Our dealers supply jobbing and repair shops that turn round, square and eight-sided bar on manual lathes.
They want a four-jaw lathe chuck that centres the work by itself when one key is turned.

1. Volume and cost: 2,000 a year, at a works cost of 700 dollars or less, jaws included.
2. Mounting: it fits an existing adapter plate. The plate's spigot needs a 206 H7 recess, 5 mm deep. Three M12 bolts come from behind on a 226 mm circle.
3. Room: the body stays within 280 mm diameter, for the guard. Jaws set for any work in item 5 swing within 350 mm, and stand no more than 140 mm in front of the adapter's face.
4. Mass: 25 kg at most, for lifting onto the spindle.
5. Work: bar of 20 to 100 mm; discs of 100 to 225 mm, held from outside; rings of 90 to 200 mm, held from inside. Bar up to 70 mm passes through the chuck.
6. Grip: at least 40 kN in total at 180 N m on the key. It holds with the key out and no lock to set. An occasional 280 N m must break nothing.
7. Key: it takes the 14 mm square safety key that customers know, with a spring that pushes it out. One goes with each chuck. One turn moves each jaw at least 1 mm. Nobody should have to turn the spindle more than a third of a turn to reach a place for the key.
8. Accuracy: a ground bar runs true within 0.10 mm total.
9. Speed: up to 1,400 rpm.
10. Upkeep: chips and cutting fluid get everywhere. The operator must be able to clean the jaws and their ways, and lubricate what moves them, without taking the chuck off the lathe.
11. Maker: a general machine shop that buys castings and forgings. It has no gear-generating machine, and its grinding wheels cannot reach down inside a deep recess.

**Design reasoning**

**What the work asks of the jaws**

Bar from 20 to 100 mm means 40 mm of travel for each jaw. A plain jaw about 97 mm long, holding a 225 mm disc on its inner end, would swing 225 + 2 × 97 = 419 mm, beyond the 350 mm allowed. The jaws therefore need steps, so that large work sits further out along them.

The grip target is 40 kN at 180 N m. I aim for 46 kN, or 11.5 kN a jaw, and size the load path for 320 N m to stay clear of the 280 N m case. That gives 11.5 × 320 / 180 = 20.4 kN, so I take 20.5 kN a jaw, at the middle of the tallest step, 38 mm in front of the body's face.

**Moving four jaws by the same amount**

A wedge drive centres well, but 40 mm of travel on a 20° wedge needs 40 / tan 20° = 110 mm of axial movement. That does not fit a 140 mm chuck with its jaws. Four radial screws geared together would fit, but each adds a thread, a thrust collar and a gear, and the backlash of four trains goes into the centring.

I choose a scroll: one ring with a flat spiral on its front, in which teeth under all four jaws run. The spiral's lead is 10 mm. Its steepest angle is atan(10 / (2π × 55)) = 1.7°, far below the friction angle of greased steel, so the grip holds with the key out. The four turns lie between 57.5 and 97.5 mm radius, and at least three teeth of every jaw stay between spiral walls over the 52 mm stroke. A 12 mm lead in the same ring would leave two.

The slots meet the spiral a quarter turn apart, so the jaws' teeth are offset by 2.5 mm from one jaw to the next. That makes four different master jaws, marked with one to four dots like their slots.

**Key to scroll: 8 to 1**

A bevel pinion in the rim drives 64 teeth on the scroll's back with 8 of its own. One key turn moves the jaws 10 / 8 = 1.25 mm. At 6 to 1, the same friction would leave 46 × 6 / 8 = 35 kN, which is too little.

There are two pinions, opposite each other, so a socket is never more than a quarter turn away. With one, it could be half a turn.

At 320 N m the tooth force is 320 / 0.0104 = 31 kN. Most of the separating force, 31 × tan 30° = 18 kN, pushes the scroll forward onto the body's cavity floor, so the back cover carries little. The pinion's own outward thrust is 31 × tan 30° × sin 7.1° = 2.2 kN. A 4 mm pin on a screw takes it, passing beside the pinion's axis through a groove in its journal.

Scroll and pinions are 16MnCr5, case-hardened to about 60 HRC for the flank pressure.

**Ribs that stop the jaws tipping**

The work pushes at 38 mm in front of the face and the spiral holds 24 mm behind it. The moment is 20.5 kN × 62 mm = 1,270 N m. Ribs in each slot carry it over about 62 mm of length at full stroke, with about 31 kN toward each end and a peak near 1,000 N per mm on each rib. The ribs are 9 mm thick and loaded up to 2.8 mm from the root: 2,800 × 6 / 81 = 210 MPa, before the notch effect of the sharp corner. Grey iron, at about 250 MPa tensile strength, leaves too little, so the body is ductile iron. Its strength at that corner isn't shown yet: the grade and a corner radius must be worked out before release. A steel billet of this size would weigh 31 kg, and much of it would become chips.

**One set of jaws for bar, discs and rings**

One-piece jaws cannot be turned end for end, because their curved teeth would face the wrong way. They would need a second set, with eight toothed jaws in a chuck. The cost aim rules that out.

I split each jaw. A 42CrMo4 master jaw stays in the slot. A case-hardened 16MnCr5 top jaw, alike in all four places, reverses on it. A 22 mm cross tenon takes the grip, a 12 mm tongue keeps the top jaw straight, and two M8 screws hold it down. The steps stand 17, 31 and 45 mm in front of the body.

**Keeping the work on the axis**

The scroll runs on the hub with 0.03 mm of play. The wheel cannot reach the hub, so it is finish-turned in the same chucking as the 206 mm recess. Its foot is relieved to 107 mm, which leaves 12.5 mm of the scroll's bore on the turned fit. The gripping faces are ground in the assembled chuck, through the pinion marked by a dot in the rim.

**How the pieces are made**

- The body is sand cast, turned, milled and drilled, then ground on its faces and guideways. The pinion seats come after the pin holes and oil ways that they cross, so those are drilled in solid metal. The two oil ways at the hub are drilled before its finish-turning, which opens them along the fit.
- The scroll is a forged ring, turned and milled, hardened, then ground in the bore, faces and spiral flanks.
- The pinion is turned from bar. With no gear generator, its tooth gaps are milled one by one with a ball cutter, which gives them round roots.
- Both jaw pieces are milled, hardened and ground; the top jaw starts as a forging.
- The cover is grey iron, sand cast, and machined only where it fits.
- The retaining screw is turned, and its pin hardened and ground.
- The badge is cut from aluminium sheet.

Bought: M8×20, M8×45 and M6×16 cap screws, five press-in ball oilers and the safety key.

**Order of assembly**

Press in the five oilers. Lower the scroll onto the hub from behind, push the pinions in through the rim, turn in the retaining screws, and fit the cover. Wind in master jaws 1 to 4 with the key. They can also be slid into their slots before the scroll, if they are lined up by hand. Bolt on the top jaws, true them, and glue in the badge.

**Check against the brief**

- **Volume and cost:** the processes suit 2,000 a year. Not costed; the reversible jaws, cast body and bought screws serve the aim, but the sum against 700 dollars has to be made before release.
- **Mounting:** met, with a 206 mm recess 5 mm deep and three M12 threads on 226 mm.
- **Room:** met. The body is 250 mm across, the swing is 312 mm at full stroke, and the depth is 80 + 45 = 125 mm.
- **Mass:** met, 22.0 kg.
- **Work:** met. Bar 15 to 119 mm, discs 83 to 259 mm, rings about 70 to 240 mm, through bore 80 mm.
- **Grip:** 46 kN is an estimate at a friction of 0.15, to be tested. It depends on the grease. Holding without the key is met.
- **280 N m:** to be tested. I expect the bevel flanks to bed in slightly above about 250 N m, and accept that for rare use.
- **Key:** met. The socket is 14.15 mm square and 14 mm deep, with 1.25 mm a turn and a quarter turn at most to a socket.
- **Run-out:** to be tested. Wear at the hub adds to it directly, and only the marked pinion gives the best figure.
- **Speed:** to be tested. A 0.9 kg jaw set at 110 mm radius pulls outward with 0.9 × 0.11 × 147² = 2.1 kN, about a fifth of its grip.
- **Upkeep:** met. The jaws wind out of their slots for cleaning. The oiler in the rim feeds only the spiral, and alone it would leave the pinions and hub to be greased with the cover off. Four more therefore sit in the face, between the jaws. Two feed the hub's fit and, past it, the pinions' inner ends; two feed the grooves in the pinions' journals.
- **Maker:** met. The scroll's tooth gaps have straight flanks for a vee cutter, the pinion's are milled with a ball cutter, and the hub is turned, not ground.

One danger and one trade-off remain. Nothing stops the jaws from being wound out past 52 mm, and a jaw that has left the spiral would be thrown when the spindle starts. Each master jaw therefore has a line on both flanks that comes out at the rim when the stroke ends, and the manual forbids starting the spindle while a line shows. The line only warns; it does not hold the jaw. So the danger is not closed: each slot needs a stop at 52 mm that can be released for cleaning, and none is in the model yet. The top-jaw joint is our own, so standard soft jaws will not fit.

design.py (build123d, millimetres) builds the pieces and their assembly, and ends with product, the parts list, where each made piece names the folder of its shop programs.

FILE: design.py
"""Four-jaw self-centring scroll chuck, 250 mm, with reversible top jaws.

It grips bar of 15 to 119 mm on the noses and discs of 83 to 259 mm on the risers.
A turn of the key moves each jaw 1.25 mm; 180 N m gives about 46 kN of grip, and 320 N m is the limit.
It is sold with a bought 14 mm safety key, whose spring gives over 10 N through the socket's depth and throws it out.
Body, scroll and cover are built about the spindle axis Z, with the chuck's face at z = 0.
"""
from math import acos, cos, degrees, pi, radians, sin, tan

from build123d import *


PLAY, GUIDE_PLAY, HUB_PLAY = 0.06, 0.04, 0.03  # running fits; jaws in their slots; scroll on the hub
ROOT_FILLET = 0.5  # loaded roots of hardened pieces
DOT_D, DOT_T, DOT_PITCH = 3, 0.5, 4  # one to four dots pair each master jaw with its slot

# Body
BODY_D, BODY_T, BORE_D = 250, 80, 80
FRONT_CHAMFER, EDGE = 1, 0.5
BACK_CHAMFER = 4
RECESS_D, RECESS_T = 206, 5  # short cylindrical spindle mount, 206 H7
MOUNT_CIRCLE, MOUNT_D, MOUNT_DEPTH = 226, 12, 20  # its three M12 threads
MOUNT_ANGLES = (45, 165, 285)
CAVITY_D, FLOOR_Z = 204, -22.5  # ring cavity round the hub
HUB_FIT, HUB_Z, HUB_CHAMFER = 108, -62, 1  # HUB_FIT is the scroll's bore
HUB_D = HUB_FIT - HUB_PLAY
HUB_RELIEF_D, HUB_RELIEF_W = 107, 6  # at the hub's foot, so that the scroll runs on the turned fit alone
JAW_ANGLES = (0, 90, 180, 270)
SLOT_W, RIB_GAP, TEE_W = 27, 19, 28
RIB_TOP, RIB_BOTTOM, SLOT_Z = -7, -16, -26
DOT_R, MASTER_DOT_Z = 47, -70  # a slot's dots; a dot in the rim marks the pinion with which the jaws are trued
BADGE_D, BADGE_T, BADGE_R, BADGE_ANGLE = 22, 0.5, 92, 135
POCKET_D, POCKET_T = 23, 0.6
OILER_D, OILER_L, OILER_Z, OILER_SINK = 8, 10, -25, 1  # ball oilers; the one in the rim, at OILER_Z, feeds the spiral
OILER_SEAT, OILER_TIGHT, OIL_WAY = 12.5, 0.04, 4
HUB_OILER_R, JOURNAL_OILER_ASIDE = 52.5, -8  # in the face: ways that break out along the hub's fit, and ways to the pinions' grooves

# Straight bevel gears, 30 degree pressure angle; sizes hold at the cone distance CONE
MODULE, PINION_TEETH, SCROLL_TEETH, PRESSURE, BACKLASH = 2.75, 8, 64, radians(30), 0.25
PINION_ADDENDUM, SCROLL_ADDENDUM, PINION_TOOTH = 2.8, 2, 4.7  # the pinion's teeth are shifted out and thickened
PITCH_R, CONE, TOE, HEEL = MODULE * PINION_TEETH / 2, MODULE * SCROLL_TEETH / 2, 70, 97
RATIO = SCROLL_TEETH / PINION_TEETH

# Pinion; lengths count from the spindle axis
PINION_ANGLES = (135, 315)
PINION_Z, JOURNAL_D, PINION_END, SOCKET_MOUTH = -50, 28, 125, 19
SOCKET, SOCKET_CORNER, SOCKET_DEPTH = 14.15, 1.5, 14  # for a 14 mm chuck key, DIN 79 square
SOCKET_DRILL, SOCKET_DRILL_DEPTH = 14.5, 18  # chip room for the broach
PILOT_D, PILOT_END, PILOT_SEAT = 13, 43, 42
NECK_FROM, NECK_TO = 54.5, TOE - 1  # the gaps run on level through the neck, to pass the scroll's teeth
TIP_SLOPE = (PITCH_R + PINION_ADDENDUM) / CONE  # the tip cone runs into the journal
GROOVE_R, GROOVE_D, GROOVE_W = 109, 23, 4.1  # for the retaining screw, below the socket
ROOT_ROLL = 0.05  # radians of the involute that the round bottom of a gap replaces; it lies clear of the scroll's tips
RUNOUT_FROM, RUNOUT_TO, RUNOUT_RISE = HEEL + 1, 106, 4.8  # the cutter's way out of a gap
# Sections of a tooth gap: place, the place on the cone whose size it has, and rise
GAP_STATIONS = ((NECK_FROM, NECK_TO, 0), (NECK_TO, NECK_TO, 0), (RUNOUT_FROM, RUNOUT_FROM, 0), (RUNOUT_TO, RUNOUT_FROM, RUNOUT_RISE))

# Retaining screw, M6: its hardened pin passes beside the pinion, through the groove, and bears in the body at both ends
RETAINER_D, RETAINER_PITCH, RETAINER_L, RETAINER_Z, RETAINER_ASIDE = 6, 1, 30, -72, 13.6
PIN_D, PIN_PLAY, PIN_L, RELIEF_D, RELIEF_L = 4, 0.04, 19, 4.6, 2
HEAD_D, HEAD_T, HEAD_BORE, DRIVER_W, DRIVER_T = 8.5, 4, 9, 1.5, 1.6
RETAINER_TAP, PIN_SEAT = 12, 33

# Scroll
SCROLL_D, SCROLL_FRONT, SPIRAL_Z = 202, FLOOR_Z - PLAY, -26.5
LEAD, LAND, SPIRAL_R = 10, 4.9, 57.5  # SPIRAL_R is the middle of the land at its start
SPIRAL_END, SPIRAL_ARC = 4 * 360, 45
SPIRAL_STOCK, FOOT_Z = 0.25, -26.1  # ground off each flank after the quench, down to a foot that the jaws' teeth clear
BOSS_D, THRUST_Z, WEB_Z, RIM_Z, ROOT_R = 120, -41, -38, -33.5, 0.75
BALANCE_D, BALANCE_T, BALANCE_R, BALANCE_ANGLES = 8, 6.5, 65, range(250, 296, 9)  # holes behind the spiral's heavy side

# Cover
COVER_D, COVER_T, COVER_DRAFT, COVER_FILLET = 203.6, 8.5, 2, 3
COVER_Z = RECESS_T - BODY_T + 0.5  # below the floor of the recess, clear of the adapter's spigot
SLEEVE_D, SLEEVE_BORE, END_FLOAT = BOSS_D, HUB_FIT + 0.1, 0.1
NOTCH_W, NOTCH_Z = 20, -60
COVER_CIRCLE, COVER_SCREW_Z, COVER_TAP = 96, -68, 12

# Jaws; x runs outward from the cross tenon
JAW_R, JAW_L, JAW_W = 55.5, 97, SLOT_W - GUIDE_PLAY
NOSE_W, NOSE_R, NOSE_CHAMFER = 13, 30, 1  # the hollow gripping face between two 45 degree bevels
# The centre of a nose and of both risers: it lies on the spindle axis while the jaws are trued in their chuck
NOSE_X = JAW_L / 2 + (NOSE_R**2 - (NOSE_W / 2) ** 2) ** 0.5
JOINT_Z, TENON_W, TENON_Z = 0.5, 22, 5.5
TONGUE_W, TONGUE_Z, JOINT_PLAY, JOINT_GAP = 12, -2, 0.04, 0.5
NECK_W, NECK_T = 3, 0.3  # grinding reliefs beside tenon and tongue
LOW_Z, MID_Z, TALL_Z = 17, 31, 45
RISERS = ((-14, LOW_Z, MID_Z, 2), (22, MID_Z, TALL_Z, 1))  # x, foot, top, chamfer
UNDERCUT = 2.5
FLAT_T = 0.2  # a flat on each riser's crown grips discs, and is trued with the tall steps outward
LANDS, LAND_DROP = ((24, LOW_Z), (55, MID_Z)), 0.5  # each step is relieved inside this radius
SERRATION_Z, SERRATION_PITCH, SERRATIONS, SERRATION_W, SERRATION_T = 10.5, 3.5, 10, 1.2, 0.6
SCREW_X, SCREW_SEATS, COUNTERBORE_D = 34, (8.5, 33.5), 14
JAW_TAP = 11
MASTER_L, GUIDE_FILLET, FLANGE_Z, TOOTH_Z = 94, 1, -21.8, -25.6  # master jaw inside its slot
GUIDE_OVERRUN = 0.5  # the ground flanks of its guide grooves run on past the ribs' corners
WEB_W = RIB_GAP - 2 * (GUIDE_OVERRUN + GUIDE_FILLET)
TEETH, TOOTH_W, TOOTH_ROUND_R, TOOTH_HOLLOW_R = 9, 4.95, 55, 100
TOOTH_SKEW = LEAD / (2 * pi)  # the spiral's centre of curvature lies this far beside the slot
CLOSE, STROKE = JAW_R - JAW_L / 2 - NOSE_W / 2, 52
# A line on both flanks of each master jaw comes out at the rim when the stroke ends
LINE_W, LINE_L = 1, 10
LINE_X = ((BODY_D**2 - SLOT_W**2) ** 0.5 - LINE_W) / 2 - JAW_R - STROKE

# ISO 4762 screws, class 12.9: thread, head, head height, key
M6, M8 = (6, 10, 6, 5), (8, 13, 8, 6)
M6_CLEAR, M6_COUNTERBORE, M8_CLEAR = 6.6, 11, 9

BELOW = (Align.CENTER, Align.CENTER, Align.MAX)
ABOVE = (Align.CENTER, Align.CENTER, Align.MIN)


def polar(r, angle):
    return r * cos(radians(angle)), r * sin(radians(angle))


def back_at(z):
    """A plane across the spindle axis that is drilled from behind."""
    return Plane((0, 0, z), x_dir=(1, 0, 0), z_dir=(0, 0, -1))


def radial(angle, z=PINION_Z):
    """A frame for what enters the rim: z runs outward from the spindle axis, x toward the chuck's face."""
    return Plane((0, 0, z), x_dir=(0, 0, 1), z_dir=(*polar(1, angle), 0))


def dots(number):
    """Places along a row of dots."""
    return [(k - (number - 1) / 2) * DOT_PITCH for k in range(number)]


SLOT_DOTS = [Vector(DOT_R, y).rotate(Axis.Z, a) for n, a in enumerate(JAW_ANGLES, 1) for y in dots(n)]
RETAINERS = [Vector(GROOVE_R, RETAINER_ASIDE).rotate(Axis.Z, a) for a in PINION_ANGLES]
FACE_OILERS = [Vector(*p).rotate(Axis.Z, a) for a in PINION_ANGLES for p in ((HUB_OILER_R, 0), (GROOVE_R, JOURNAL_OILER_ASIDE))]


def make_body():
    r, bore, hub, cavity, recess = BODY_D / 2, BORE_D / 2, HUB_D / 2, CAVITY_D / 2, RECESS_D / 2
    relief, relief_z = HUB_RELIEF_D / 2, FLOOR_Z - HUB_RELIEF_W
    with BuildPart() as body:
        with BuildSketch(Plane.XZ) as section:
            Polygon((bore, 0), (bore, HUB_Z), (hub, HUB_Z), (hub, relief_z), (relief, relief_z), (relief, FLOOR_Z),
                    (cavity, FLOOR_Z), (cavity, RECESS_T - BODY_T), (recess, RECESS_T - BODY_T), (recess, -BODY_T),
                    (r, -BODY_T), (r, 0), align=None)
            chamfer(section.vertices().group_by(Axis.Y)[-1], FRONT_CHAMFER)
            for corner, size in (((r, -BODY_T), BACK_CHAMFER), ((recess, -BODY_T), EDGE), ((hub, HUB_Z), HUB_CHAMFER)):
                chamfer(section.vertices().sort_by_distance(corner)[0], size)
        revolve(axis=Axis.Z)
        # Jaw slots with their guide ribs
        with BuildSketch(Plane.YZ, Plane.XZ):
            Polygon((0, 0), (0, SLOT_Z), (TEE_W / 2, SLOT_Z), (TEE_W / 2, RIB_BOTTOM),
                    (RIB_GAP / 2, RIB_BOTTOM), (RIB_GAP / 2, RIB_TOP), (SLOT_W / 2, RIB_TOP),
                    (SLOT_W / 2, -EDGE), (SLOT_W / 2 + EDGE, 0), align=None)
            mirror(about=Plane.YZ)
        extrude(amount=r, both=True, mode=Mode.SUBTRACT)
        with Locations(polar(BADGE_R, BADGE_ANGLE)):
            Hole(POCKET_D / 2, POCKET_T)
        with Locations([Pos(0, 0, SLOT_Z) * Pos(p) for p in SLOT_DOTS], radial(PINION_ANGLES[1], MASTER_DOT_Z).offset(r)):
            Cylinder(DOT_D / 2, DOT_T, align=BELOW, mode=Mode.SUBTRACT)
        # Pinion seats and the holes of their retaining screws
        for angle in PINION_ANGLES:
            with Locations(radial(angle).offset(r)):
                Cylinder(JOURNAL_D / 2, r - HEEL, align=BELOW, mode=Mode.SUBTRACT)
                Cylinder(PILOT_D / 2, r - PILOT_SEAT, align=BELOW, mode=Mode.SUBTRACT)
        with Locations([Pos(p) * back_at(RETAINER_Z).location for p in RETAINERS]):
            Cylinder(HEAD_BORE / 2, BODY_T + RETAINER_Z, align=ABOVE, mode=Mode.SUBTRACT)
            CounterBoreHole(PIN_D / 2, RETAINER_D / 2, RETAINER_TAP, PIN_SEAT)
        with Locations(radial(PINION_ANGLES[1], OILER_Z).offset(r)):
            CounterBoreHole(OIL_WAY / 2, OILER_D / 2, OILER_SEAT, r - cavity + 1)
        with Locations([Pos(p) for p in FACE_OILERS]):
            CounterBoreHole(OIL_WAY / 2, OILER_D / 2, OILER_SEAT, -PINION_Z)
        # Threads for the spindle adapter and the cover
        with Locations([Pos(polar(MOUNT_CIRCLE / 2, a)) * back_at(-BODY_T).location for a in MOUNT_ANGLES]):
            Hole(MOUNT_D / 2, MOUNT_DEPTH)
        with Locations(back_at(HUB_Z)), PolarLocations(COVER_CIRCLE / 2, len(JAW_ANGLES)):
            Hole(M6[0] / 2, COVER_TAP)
    return body.part


def spiral(angle, offset=0):
    """A point beside the middle of the spiral's land: tangent arcs about the corners of a small octagon."""
    middle = (angle // SPIRAL_ARC + 0.5) * SPIRAL_ARC
    cx, cy = polar(LEAD * SPIRAL_ARC / 720 / sin(radians(SPIRAL_ARC / 2)), middle + 90)
    x, y = polar(SPIRAL_R + LEAD * middle / 360 + offset, angle)
    return cx + x, cy + y


def spiral_land(width):
    """The spiral in plan, with a round nose at each end."""
    with BuildSketch() as land:
        with BuildLine():
            for a in range(0, SPIRAL_END, SPIRAL_ARC):
                for side in (-width / 2, width / 2):
                    ThreePointArc([spiral(a + share * SPIRAL_ARC, side) for share in (0, 0.5, 1)])
            for a, way in ((0, -1), (SPIRAL_END, 1)):
                TangentArc(spiral(a, -width / 2), spiral(a, width / 2), tangent=(0, way))
        make_face()
    return Pos(0, 0, SPIRAL_Z) * land.sketch


def scroll_tip(r):
    """Height of the tip cone of the scroll's bevel teeth."""
    return PINION_Z + (PITCH_R - SCROLL_ADDENDUM) * r / CONE


def scroll_vee(r):
    """Height at which the two flanks of a gap between them would meet."""
    return PINION_Z + (PITCH_R + (PINION_TOOTH + BACKLASH) / 2 / tan(PRESSURE)) * r / CONE


def make_scroll():
    bore, boss, r = HUB_FIT / 2, BOSS_D / 2, SCROLL_D / 2
    with BuildPart() as gap:
        for x in (TOE - 1, HEEL + 1):
            depth = scroll_vee(x) - PINION_Z
            with BuildSketch(Plane.YZ.offset(x)) as vee:
                Polygon((0, scroll_vee(x)), (-depth * tan(PRESSURE), PINION_Z), (depth * tan(PRESSURE), PINION_Z), align=None)
                fillet(vee.vertices().sort_by(Axis.Y)[-1], ROOT_R)
                split(bisect_by=Plane.XZ.offset(0.5 - scroll_tip(x)), keep=Keep.BOTTOM)
        loft(ruled=True)
    with BuildPart() as scroll:
        with BuildSketch(Plane.XZ):
            Polygon((bore, SPIRAL_Z), (bore, THRUST_Z), (boss, THRUST_Z), (boss, WEB_Z), (TOE, WEB_Z), (TOE, scroll_tip(TOE)),
                    (HEEL, scroll_tip(HEEL)), (HEEL, RIM_Z), (r, RIM_Z), (r, SPIRAL_Z), align=None)
        revolve(axis=Axis.Z)
        with PolarLocations(0, SCROLL_TEETH, start_angle=180 / SCROLL_TEETH):
            add(gap.part, mode=Mode.SUBTRACT)
        with Locations([(*polar(BALANCE_R, a), WEB_Z) for a in BALANCE_ANGLES]):
            Cylinder(BALANCE_D / 2, BALANCE_T, align=ABOVE, mode=Mode.SUBTRACT)
        # The spiral: its milled foot with round roots, its ground land, and the bore's lead-in
        extrude(spiral_land(LAND + 2 * SPIRAL_STOCK), SCROLL_FRONT - SPIRAL_Z, dir=(0, 0, 1))
        fillet(scroll.edges(Select.LAST).filter_by_position(Axis.Z, SPIRAL_Z - PLAY, SPIRAL_Z + PLAY), ROOT_FILLET)
        split(bisect_by=Plane.XY.offset(FOOT_Z), keep=Keep.BOTTOM)
        extrude(spiral_land(LAND), SCROLL_FRONT - SPIRAL_Z, dir=(0, 0, 1))
        with Locations((0, 0, SPIRAL_Z)):
            CounterSinkHole(bore, bore + EDGE, counter_sink_angle=90)
    return scroll.part


def pinion_flank():
    """One side of a tooth gap at the cone distance: round root and involute."""
    base = PITCH_R * cos(PRESSURE)
    foot = pi / PINION_TEETH - PINION_TOOTH / 2 / PITCH_R - (tan(PRESSURE) - PRESSURE)
    last, lean = tan(acos(base / (JOURNAL_D / 2 + 0.5))), foot + ROOT_ROLL
    rolls = [ROOT_ROLL + k * (last - ROOT_ROLL) / 8 for k in range(9)]
    involute = [Vector(base, -base * t).rotate(Axis.Z, degrees(foot + t)) for t in rolls]
    bottom = base / cos(lean) - base * (tan(lean) - ROOT_ROLL)
    with BuildLine() as flank:
        root = TangentArc((bottom, 0), involute[0], tangent=(0, 1))
        Spline(involute, tangents=(root % 1, polar(1, degrees(foot + last))), tangent_scalars=(1, 1))
    return flank.wire()


def make_pinion():
    r, pilot = (JOURNAL_D - PLAY) / 2, (PILOT_D - PLAY) / 2
    with BuildSketch() as section:
        with BuildLine():
            flank = pinion_flank()
            add([flank, flank.mirror(Plane.XZ)])
            tip = flank.vertices().sort_by(Axis.X)[-1]
            ThreePointArc((tip.X, tip.Y), (JOURNAL_D / 2 + 1, 0), (tip.X, -tip.Y))
        make_face()
    with BuildPart() as gap:
        for z, size, rise in GAP_STATIONS:
            with BuildSketch(Plane((rise, 0, z))):
                add(scale(section.sketch, size / CONE, about=(0, 0, 0), mode=Mode.PRIVATE))
        loft(ruled=True)
    with BuildPart() as pinion:
        with BuildSketch(Plane.XZ) as outline:
            Polygon((0, PILOT_END), (pilot, PILOT_END), (pilot, NECK_FROM), (TIP_SLOPE * NECK_TO, NECK_TO),
                    (r, r / TIP_SLOPE), (r, PINION_END), (0, PINION_END), align=None)
            ends = outline.vertices().group_by(Axis.Y)
            chamfer([v for v in ends[0] + ends[-1] if v.X > 0], FRONT_CHAMFER)
            with Locations((r, GROOVE_R)):
                RectangleRounded(2 * r - GROOVE_D, GROOVE_W, ROOT_FILLET, mode=Mode.SUBTRACT)
        revolve(axis=Axis.Z)
        with PolarLocations(0, PINION_TEETH):
            add(gap.part, mode=Mode.SUBTRACT)
        with Locations((0, 0, PINION_END)):
            CounterSinkHole(SOCKET_DRILL / 2, SOCKET_MOUTH / 2, SOCKET_DRILL_DEPTH, counter_sink_angle=90)
        with BuildSketch(Plane.XY.offset(PINION_END)):
            RectangleRounded(SOCKET, SOCKET, SOCKET_CORNER)
        extrude(amount=-SOCKET_DEPTH, mode=Mode.SUBTRACT)
    return pinion.part


def make_retaining_screw():
    r, pin, shoulder = RETAINER_D / 2, (PIN_D - PIN_PLAY) / 2, PIN_L - RETAINER_L
    with BuildPart() as screw:
        with BuildSketch(Plane.XZ) as outline:
            Polygon((0, HEAD_T), (0, -RETAINER_L), (pin, -RETAINER_L), (pin, shoulder), (r, shoulder + r - pin), (r, -RELIEF_L),
                    (RELIEF_D / 2, -RELIEF_L), (RELIEF_D / 2, 0), (HEAD_D / 2, 0), (HEAD_D / 2, HEAD_T), align=None)
            chamfer(outline.vertices().sort_by_distance((pin, -RETAINER_L))[0], EDGE)
        revolve(axis=Axis.Z)
        with Locations((0, 0, HEAD_T)):
            Box(HEAD_D, DRIVER_W, DRIVER_T, align=BELOW, mode=Mode.SUBTRACT)
    return screw.part


def make_cover():
    bore, sleeve, inside, top = BORE_D / 2, SLEEVE_D / 2, COVER_Z + COVER_T, THRUST_Z - END_FLOAT
    foot = (sleeve + (top - inside) * tan(radians(COVER_DRAFT)), inside)
    with BuildPart() as cover:
        with BuildSketch(Plane.XZ) as section:
            Polygon((bore, COVER_Z), (COVER_D / 2, COVER_Z), (COVER_D / 2, inside), foot, (sleeve, top),
                    (SLEEVE_BORE / 2, top), (SLEEVE_BORE / 2, HUB_Z), (bore, HUB_Z), align=None)
            chamfer([section.vertices().sort_by_distance(p)[0] for p in ((bore, COVER_Z), (SLEEVE_BORE / 2, top))], EDGE)
            fillet(section.vertices().sort_by_distance(foot)[0], COVER_FILLET)
        revolve(axis=Axis.Z)
        # The sleeve is notched for the pinions' necks
        with Locations((0, 0, NOTCH_Z)):
            Box(COVER_D, NOTCH_W, -NOTCH_Z, rotation=(0, 0, PINION_ANGLES[0]), align=ABOVE, mode=Mode.SUBTRACT)
        with Locations(back_at(COVER_Z)), PolarLocations(COVER_CIRCLE / 2, len(JAW_ANGLES)):
            CounterBoreHole(M6_CLEAR / 2, M6_COUNTERBORE / 2, COVER_SCREW_Z - COVER_Z, HUB_Z - COVER_Z)
    return cover.part


def tooth_x(number):
    """The middle of master jaw 1 to 4's first tooth: each lies a quarter of the lead further out."""
    return SPIRAL_R - JAW_R - (TEETH // 2 + 0.5) * LEAD + (number - 1) * LEAD / len(JAW_ANGLES)

def make_master_jaw(number):
    end, side, nose = MASTER_L / 2, JAW_W / 2, NOSE_W / 2
    guide, height = (RIB_TOP + RIB_BOTTOM) / 2, RIB_TOP - RIB_BOTTOM + GUIDE_PLAY
    with BuildSketch() as plan:
        Polygon((end, side), (side - nose - end, side), (-end, nose), (-end, -nose),
                (side - nose - end, -side), (end, -side), align=None)
    # A crescent passes both the spiral's tightest and its flattest turn
    with BuildSketch() as tooth:
        with Locations((TOOTH_W / 2 - TOOTH_ROUND_R, TOOTH_SKEW)):
            Circle(TOOTH_ROUND_R)
        with Locations((-TOOTH_W / 2 - TOOTH_HOLLOW_R, TOOTH_SKEW)):
            Circle(TOOTH_HOLLOW_R, mode=Mode.SUBTRACT)
        Rectangle(2 * LEAD, TEE_W, mode=Mode.INTERSECT)
    with BuildPart() as jaw:
        with BuildSketch(Plane.XY.offset(FLANGE_Z)):
            add(plan.sketch)
        extrude(amount=JOINT_Z - FLANGE_Z)
        with Locations((0, 0, JOINT_Z)):
            Box(TENON_W + 2 * NECK_W, JAW_W, NECK_T, align=BELOW, mode=Mode.SUBTRACT)
        with Locations((0, 0, TENON_Z)):
            Box(TENON_W - JOINT_PLAY, JAW_W, TENON_Z - JOINT_Z + NECK_T, align=BELOW)
        with BuildSketch(Plane.XY.offset(FLANGE_Z)):
            with Locations([(tooth_x(number) + k * LEAD, 0) for k in range(TEETH)]):
                add(tooth.sketch)
            add(plan.sketch, mode=Mode.INTERSECT)
        extrude(amount=TOOTH_Z - FLANGE_Z)
        fillet(jaw.edges().filter_by(GeomType.CIRCLE).group_by(Axis.Z)[-1].filter_by(lambda e: e.center().X < end - 1), ROOT_FILLET)
        # Guide grooves with broken edges and the jaw's dots, and the groove for the top jaw's tongue
        with BuildSketch(Plane.YZ), Locations((-side, guide), (side, guide)):
            RectangleRounded(JAW_W - WEB_W, height, GUIDE_FILLET)
            with GridLocations(0, height, 1, 2):
                RegularPolygon(EDGE, 4)
        extrude(amount=end, both=True, mode=Mode.SUBTRACT)
        with Locations([(x, y, guide) for x in dots(number) for y in (-WEB_W / 2, WEB_W / 2)]):
            Cylinder(DOT_D / 2, 2 * DOT_T, rotation=(90, 0, 0), mode=Mode.SUBTRACT)
        with Locations((LINE_X, -side, RIB_TOP), (LINE_X, side, RIB_TOP)):
            Box(LINE_W, 2 * DOT_T, LINE_L, mode=Mode.SUBTRACT)
        with Locations((0, 0, TONGUE_Z - JOINT_GAP)):
            Box(MASTER_L, TONGUE_W, TALL_Z, align=ABOVE, mode=Mode.SUBTRACT)
            with Locations((-SCREW_X, 0), (SCREW_X, 0)):
                Cylinder(M8[0] / 2, JAW_TAP, align=BELOW, mode=Mode.SUBTRACT)
    return jaw.part


def serrations(low, high):
    """Heights of the serration grooves on a face between two levels."""
    return [z for k in range(SERRATIONS) if low < (z := SERRATION_Z + k * SERRATION_PITCH) < high]

def make_top_jaw():
    with BuildSketch() as plan:
        Rectangle(JAW_L, JAW_W)
        chamfer(plan.vertices(), (JAW_W - NOSE_W) / 2)
        with Locations((-NOSE_X, 0), (NOSE_X, 0)):
            Circle(NOSE_R, mode=Mode.SUBTRACT)
    with BuildPart() as jaw:
        with BuildSketch(Plane.XY.offset(JOINT_Z)):
            add(plan.sketch)
        extrude(amount=LOW_Z - JOINT_Z)
        # Two steps with round risers, each with a flat on its crown
        for x, foot, top, bevel in RISERS:
            with BuildSketch(Plane.XY.offset(foot)):
                add(plan.sketch)
                with Locations((NOSE_X, 0)):
                    Circle(NOSE_X - x, mode=Mode.INTERSECT)
            extrude(amount=top - foot)
            rim = jaw.edges().group_by(Axis.Z)[-1]
            chamfer(rim if top == TALL_Z else rim.filter_by(GeomType.CIRCLE).sort_by(Axis.X)[0], bevel)
            for heights, width in (([foot], UNDERCUT), (serrations(foot + UNDERCUT, top), SERRATION_W)):
                with BuildSketch([Plane((NOSE_X, 0, z)) for z in heights]):
                    Circle(NOSE_X - x + SERRATION_T)
                    Circle(NOSE_X - x - SERRATION_T, mode=Mode.SUBTRACT)
                extrude(amount=width, mode=Mode.SUBTRACT)
            with Locations((x, 0, foot)):
                Box(2 * FLAT_T, JAW_W, top - foot, align=ABOVE, mode=Mode.SUBTRACT)
        for radius, z in LANDS:
            with Locations((-JAW_R, 0, z)):
                Cylinder(radius, LAND_DROP, align=BELOW, mode=Mode.SUBTRACT)
        low = jaw.edges().filter_by_position(Axis.Z, LOW_Z - LAND_DROP, LOW_Z - LAND_DROP)
        chamfer(low.sort_by(Axis.X)[:3], NOSE_CHAMFER)
        for x, top in ((-NOSE_X, LOW_Z), (NOSE_X, TALL_Z)):
            with Locations([(x, 0, z) for z in serrations(JOINT_Z, top)]):
                Cylinder(NOSE_R + SERRATION_T, SERRATION_W, align=ABOVE, mode=Mode.SUBTRACT)
        # Tongue and cross groove
        with Locations((0, 0, JOINT_Z)):
            Box(JAW_L, TONGUE_W + 2 * NECK_W, NECK_T, align=ABOVE, mode=Mode.SUBTRACT)
        with BuildSketch(Plane.XY.offset(TONGUE_Z)):
            add(plan.sketch)
            Rectangle(JAW_L, TONGUE_W - JOINT_PLAY, mode=Mode.INTERSECT)
        extrude(amount=JOINT_Z + NECK_T - TONGUE_Z)
        with Locations((0, 0, TENON_Z + JOINT_GAP)):
            Box(TENON_W, TEE_W, TALL_Z, align=BELOW, mode=Mode.SUBTRACT)
        for x, seat in zip((-SCREW_X, SCREW_X), SCREW_SEATS):
            with Locations((x, 0, TALL_Z)):
                CounterBoreHole(M8_CLEAR / 2, COUNTERBORE_D / 2, TALL_Z - seat)
    return jaw.part


def make_badge():
    with BuildPart() as badge:
        Cylinder(BADGE_D / 2, BADGE_T, align=ABOVE)
    return badge.part


def make_oiler():
    with BuildPart() as oiler:
        Cylinder((OILER_D + OILER_TIGHT) / 2, OILER_L, align=BELOW)
        Hole(OIL_WAY / 2)
        with Locations((0, 0, -0.6 * OIL_WAY)):
            Sphere(0.6 * OIL_WAY)
    return oiler.part


def make_cap_screw(size, length):
    d, head_d, head_t, key = size
    with BuildPart() as screw:
        Cylinder(head_d / 2, head_t, align=ABOVE)
        chamfer(screw.edges().sort_by(Axis.Z)[-1], d / 10)
        Cylinder(d / 2, length, align=BELOW)
        chamfer(screw.edges().sort_by(Axis.Z)[0], 0.6)
        with BuildSketch(Plane.XY.offset(head_t)):
            RegularPolygon(key / 2, 6, major_radius=False)
        extrude(amount=-0.55 * head_t, mode=Mode.SUBTRACT)
    return screw.part


if __name__ == "__main__":
    chuck = Pos(0, 0, BODY_D / 2) * Rot(90, 0, 0)
    slots = [chuck * Rot(0, 0, a) * Pos(JAW_R, 0, 0) for a in JAW_ANGLES]
    pinion, retainer, top_jaw = make_pinion(), make_retaining_screw(), make_top_jaw()
    oiler, oil_points = make_oiler(), [radial(PINION_ANGLES[1], OILER_Z).offset(BODY_D / 2).location, *[Pos(p) for p in FACE_OILERS]]
    short, long, cover_screw = make_cap_screw(M8, 20), make_cap_screw(M8, 45), make_cap_screw(M6, 16)
    assembly = Compound(children=[
        chuck * make_body(),  # Body-1
        chuck * make_scroll(),  # Scroll-1
        *[chuck * radial(a).location * Rot(0, 0, 45) * pinion for a in PINION_ANGLES],  # Pinion
        *[chuck * Pos(p) * back_at(RETAINER_Z).location * retainer for p in RETAINERS],  # Retaining screw
        chuck * make_cover(),  # Cover-1
        *[chuck * Pos(polar(COVER_CIRCLE / 2, a)) * back_at(COVER_SCREW_Z).location * cover_screw for a in JAW_ANGLES],  # Cover screw
        slots[0] * make_master_jaw(1),  # Master jaw 1-1
        slots[1] * make_master_jaw(2),  # Master jaw 2-1
        slots[2] * make_master_jaw(3),  # Master jaw 3-1
        slots[3] * make_master_jaw(4),  # Master jaw 4-1
        *[slot * top_jaw for slot in slots],  # Top jaw
        *[slot * Pos(-SCREW_X, 0, SCREW_SEATS[0]) * short for slot in slots],  # Short jaw screw
        *[slot * Pos(SCREW_X, 0, SCREW_SEATS[1]) * long for slot in slots],  # Long jaw screw
        chuck * Pos(*polar(BADGE_R, BADGE_ANGLE), -POCKET_T) * make_badge(),  # Badge-1
        *[chuck * p * Pos(0, 0, -OILER_SINK) * oiler for p in oil_points],  # Oiler
    ])

    def outward(angle):
        x, z = polar(1, angle)
        return [x, 0, z]

    FRONT, BACK, JAWS = [0, -1, 0], [0, 1, 0], dict(enumerate(JAW_ANGLES, 1))
    GEAR_CENTRE = [0, -PINION_Z, BODY_D / 2]
    KEY_PER_MM = 360 * RATIO / LEAD  # degrees; anticlockwise opens
    product = {
        "name": "Four-jaw self-centring lathe chuck, 250 mm",
        "yearly": 2000,
        "part_of": "lathe",
        "stands": False,
        "mounted": ["Body-1"],
        "pieces": {
            "Body": {"folder": "body", "material": "ductile iron", "finish": "ground steel", "threads": [
                {"male": False, "d": RETAINER_D, "pitch": RETAINER_PITCH, "from": [p.X, p.Y, RETAINER_Z],
                 "to": [p.X, p.Y, RETAINER_Z + RETAINER_TAP]} for p in RETAINERS]},
            "Scroll": {"folder": "scroll", "material": "case-hardening steel 16MnCr5", "finish": "steel"},
            "Pinion": {"folder": "pinion", "material": "case-hardening steel 16MnCr5", "finish": "blackened steel"},
            "Retaining screw": {"folder": "retaining_screw", "material": "alloy steel 42CrMo4", "finish": "blackened steel", "threads": [
                {"male": True, "d": RETAINER_D, "pitch": RETAINER_PITCH, "from": [0, 0, -RELIEF_L], "to": [0, 0, PIN_L - RETAINER_L]}]},
            "Cover": {"folder": "cover", "material": "cast iron", "finish": "cast iron"},
            **{f"Master jaw {n}": {"folder": f"master_jaw_{n}", "material": "alloy steel 42CrMo4", "finish": "blackened steel"} for n in JAWS},
            "Top jaw": {"folder": "top_jaw", "material": "case-hardening steel 16MnCr5", "finish": "ground steel"},
            "Badge": {"folder": "badge", "material": "aluminium 5052-H32", "finish": "black paint"},
            "Short jaw screw": {"bought": "ISO4762 M8x20", "finish": "blackened steel"},
            "Long jaw screw": {"bought": "ISO4762 M8x45", "finish": "blackened steel"},
            "Cover screw": {"bought": "ISO4762 M6x16", "finish": "blackened steel"},
            "Oiler": {"bought": "press-in ball oiler 8 x 10", "material": "brass", "finish": "brass", "grams": 3},
        },
        "bodies": {
            "body": ["Body-1"],
            "pinion": ["Pinion-1"],
            "idle pinion": ["Pinion-2"],
            "scroll": ["Scroll-1"],
            **{f"jaw {n}": [f"Master jaw {n}-1", f"Top jaw-{n}", f"Short jaw screw-{n}", f"Long jaw screw-{n}"] for n in JAWS},
        },
        "joins": [["Badge-1", "Body-1", "glue"], *[[f"Oiler-{n}", "Body-1", "press"] for n in range(1, 6)]],
        "joints": [  # either pinion takes the key; it turns on past its range until the jaws leave the spiral
            {"name": "key", "type": "hinge", "on": "body", "moves": "pinion", "at": GEAR_CENTRE,
             "axis": outward(PINION_ANGLES[0]), "range": [-CLOSE * KEY_PER_MM, STROKE * KEY_PER_MM]},
            {"name": "scroll", "type": "hinge", "on": "body", "moves": "scroll", "at": GEAR_CENTRE, "axis": BACK},
            {"name": "idler", "type": "hinge", "on": "body", "moves": "idle pinion", "at": GEAR_CENTRE, "axis": outward(PINION_ANGLES[1])},
            *[{"name": f"jaw {n}", "type": "slide", "on": "body", "moves": f"jaw {n}", "at": list(slots[n - 1].position),
               "axis": outward(a), "range": [-CLOSE, STROKE], "comes_out": True} for n, a in JAWS.items()],
        ],
        "couples": [
            {"follows": "scroll", "drive": "key", "ratio": 1 / RATIO, "between": ["Scroll-1", "Pinion-1"]},
            {"follows": "idler", "drive": "scroll", "ratio": RATIO, "between": ["Pinion-2", "Scroll-1"]},
            *[{"follows": f"jaw {n}", "drive": "scroll", "ratio": LEAD / 360, "between": [f"Master jaw {n}-1", "Scroll-1"]} for n in JAWS],
        ],
        "stops": [{"joint": "key", "at": -CLOSE * KEY_PER_MM, "between": ["Top jaw-1", "Top jaw-2"]}],
        "order": [  # a fitter winds the master jaws in with the key, 1 to 4, after the cover is on
            {"put": ["Body-1"]},
            {"put": ["Oiler-1"], "from": outward(PINION_ANGLES[1]), "travel": 15},
            {"put": [f"Oiler-{n}" for n in range(2, 6)], "from": FRONT, "travel": 15},
            *[{"put": [f"Master jaw {n}-1"], "from": outward(a), "travel": 125} for n, a in JAWS.items()],
            {"put": ["Scroll-1"], "from": BACK, "travel": 70},
            *[{"put": [f"Pinion-{n}"], "from": outward(a), "travel": 85} for n, a in enumerate(PINION_ANGLES, 1)],
            {"put": ["Retaining screw-1", "Retaining screw-2"], "from": BACK, "travel": 45},
            {"put": ["Cover-1"], "from": BACK, "travel": 50},
            {"put": [f"Cover screw-{n}" for n in JAWS], "from": BACK, "travel": 35},
            *[{"put": [f"Top jaw-{n}"], "from": FRONT, "travel": 50} for n in JAWS],
            {"put": [f"{size} jaw screw-{n}" for size in ("Short", "Long") for n in JAWS], "from": FRONT, "travel": 60},
            # The chuck is now set on its register and its jaws are ground true, under preload; each top jaw then stays with its master jaw
            {"put": ["Badge-1"], "from": FRONT, "travel": 10},
        ],
        "show": [
            {"move": {"key": STROKE * KEY_PER_MM}, "seconds": 3},
            {"move": {"key": 0}, "seconds": 3},
        ],
        "spec": {
            "size": [BODY_D, BODY_T + TALL_Z, BODY_D],
            "grams": 22000,
            "mates": [["Body-1", "M12"], ["Body-1", "PCD 226"]],
            "work": [{"drive": "key", "by": "arm", "out": "jaw 1", "travel": STROKE, "newtons": 11500, "rated": 180000}],
            "loads": [{"joint": "key", "newton_metres": 320},
                      {"on": "Top jaw-1", "newtons": 20500, "way": outward(0), "at": list((slots[0] * Pos(RISERS[1][0], 0, (MID_Z + TALL_Z) / 2)).position)}],
        },
    }
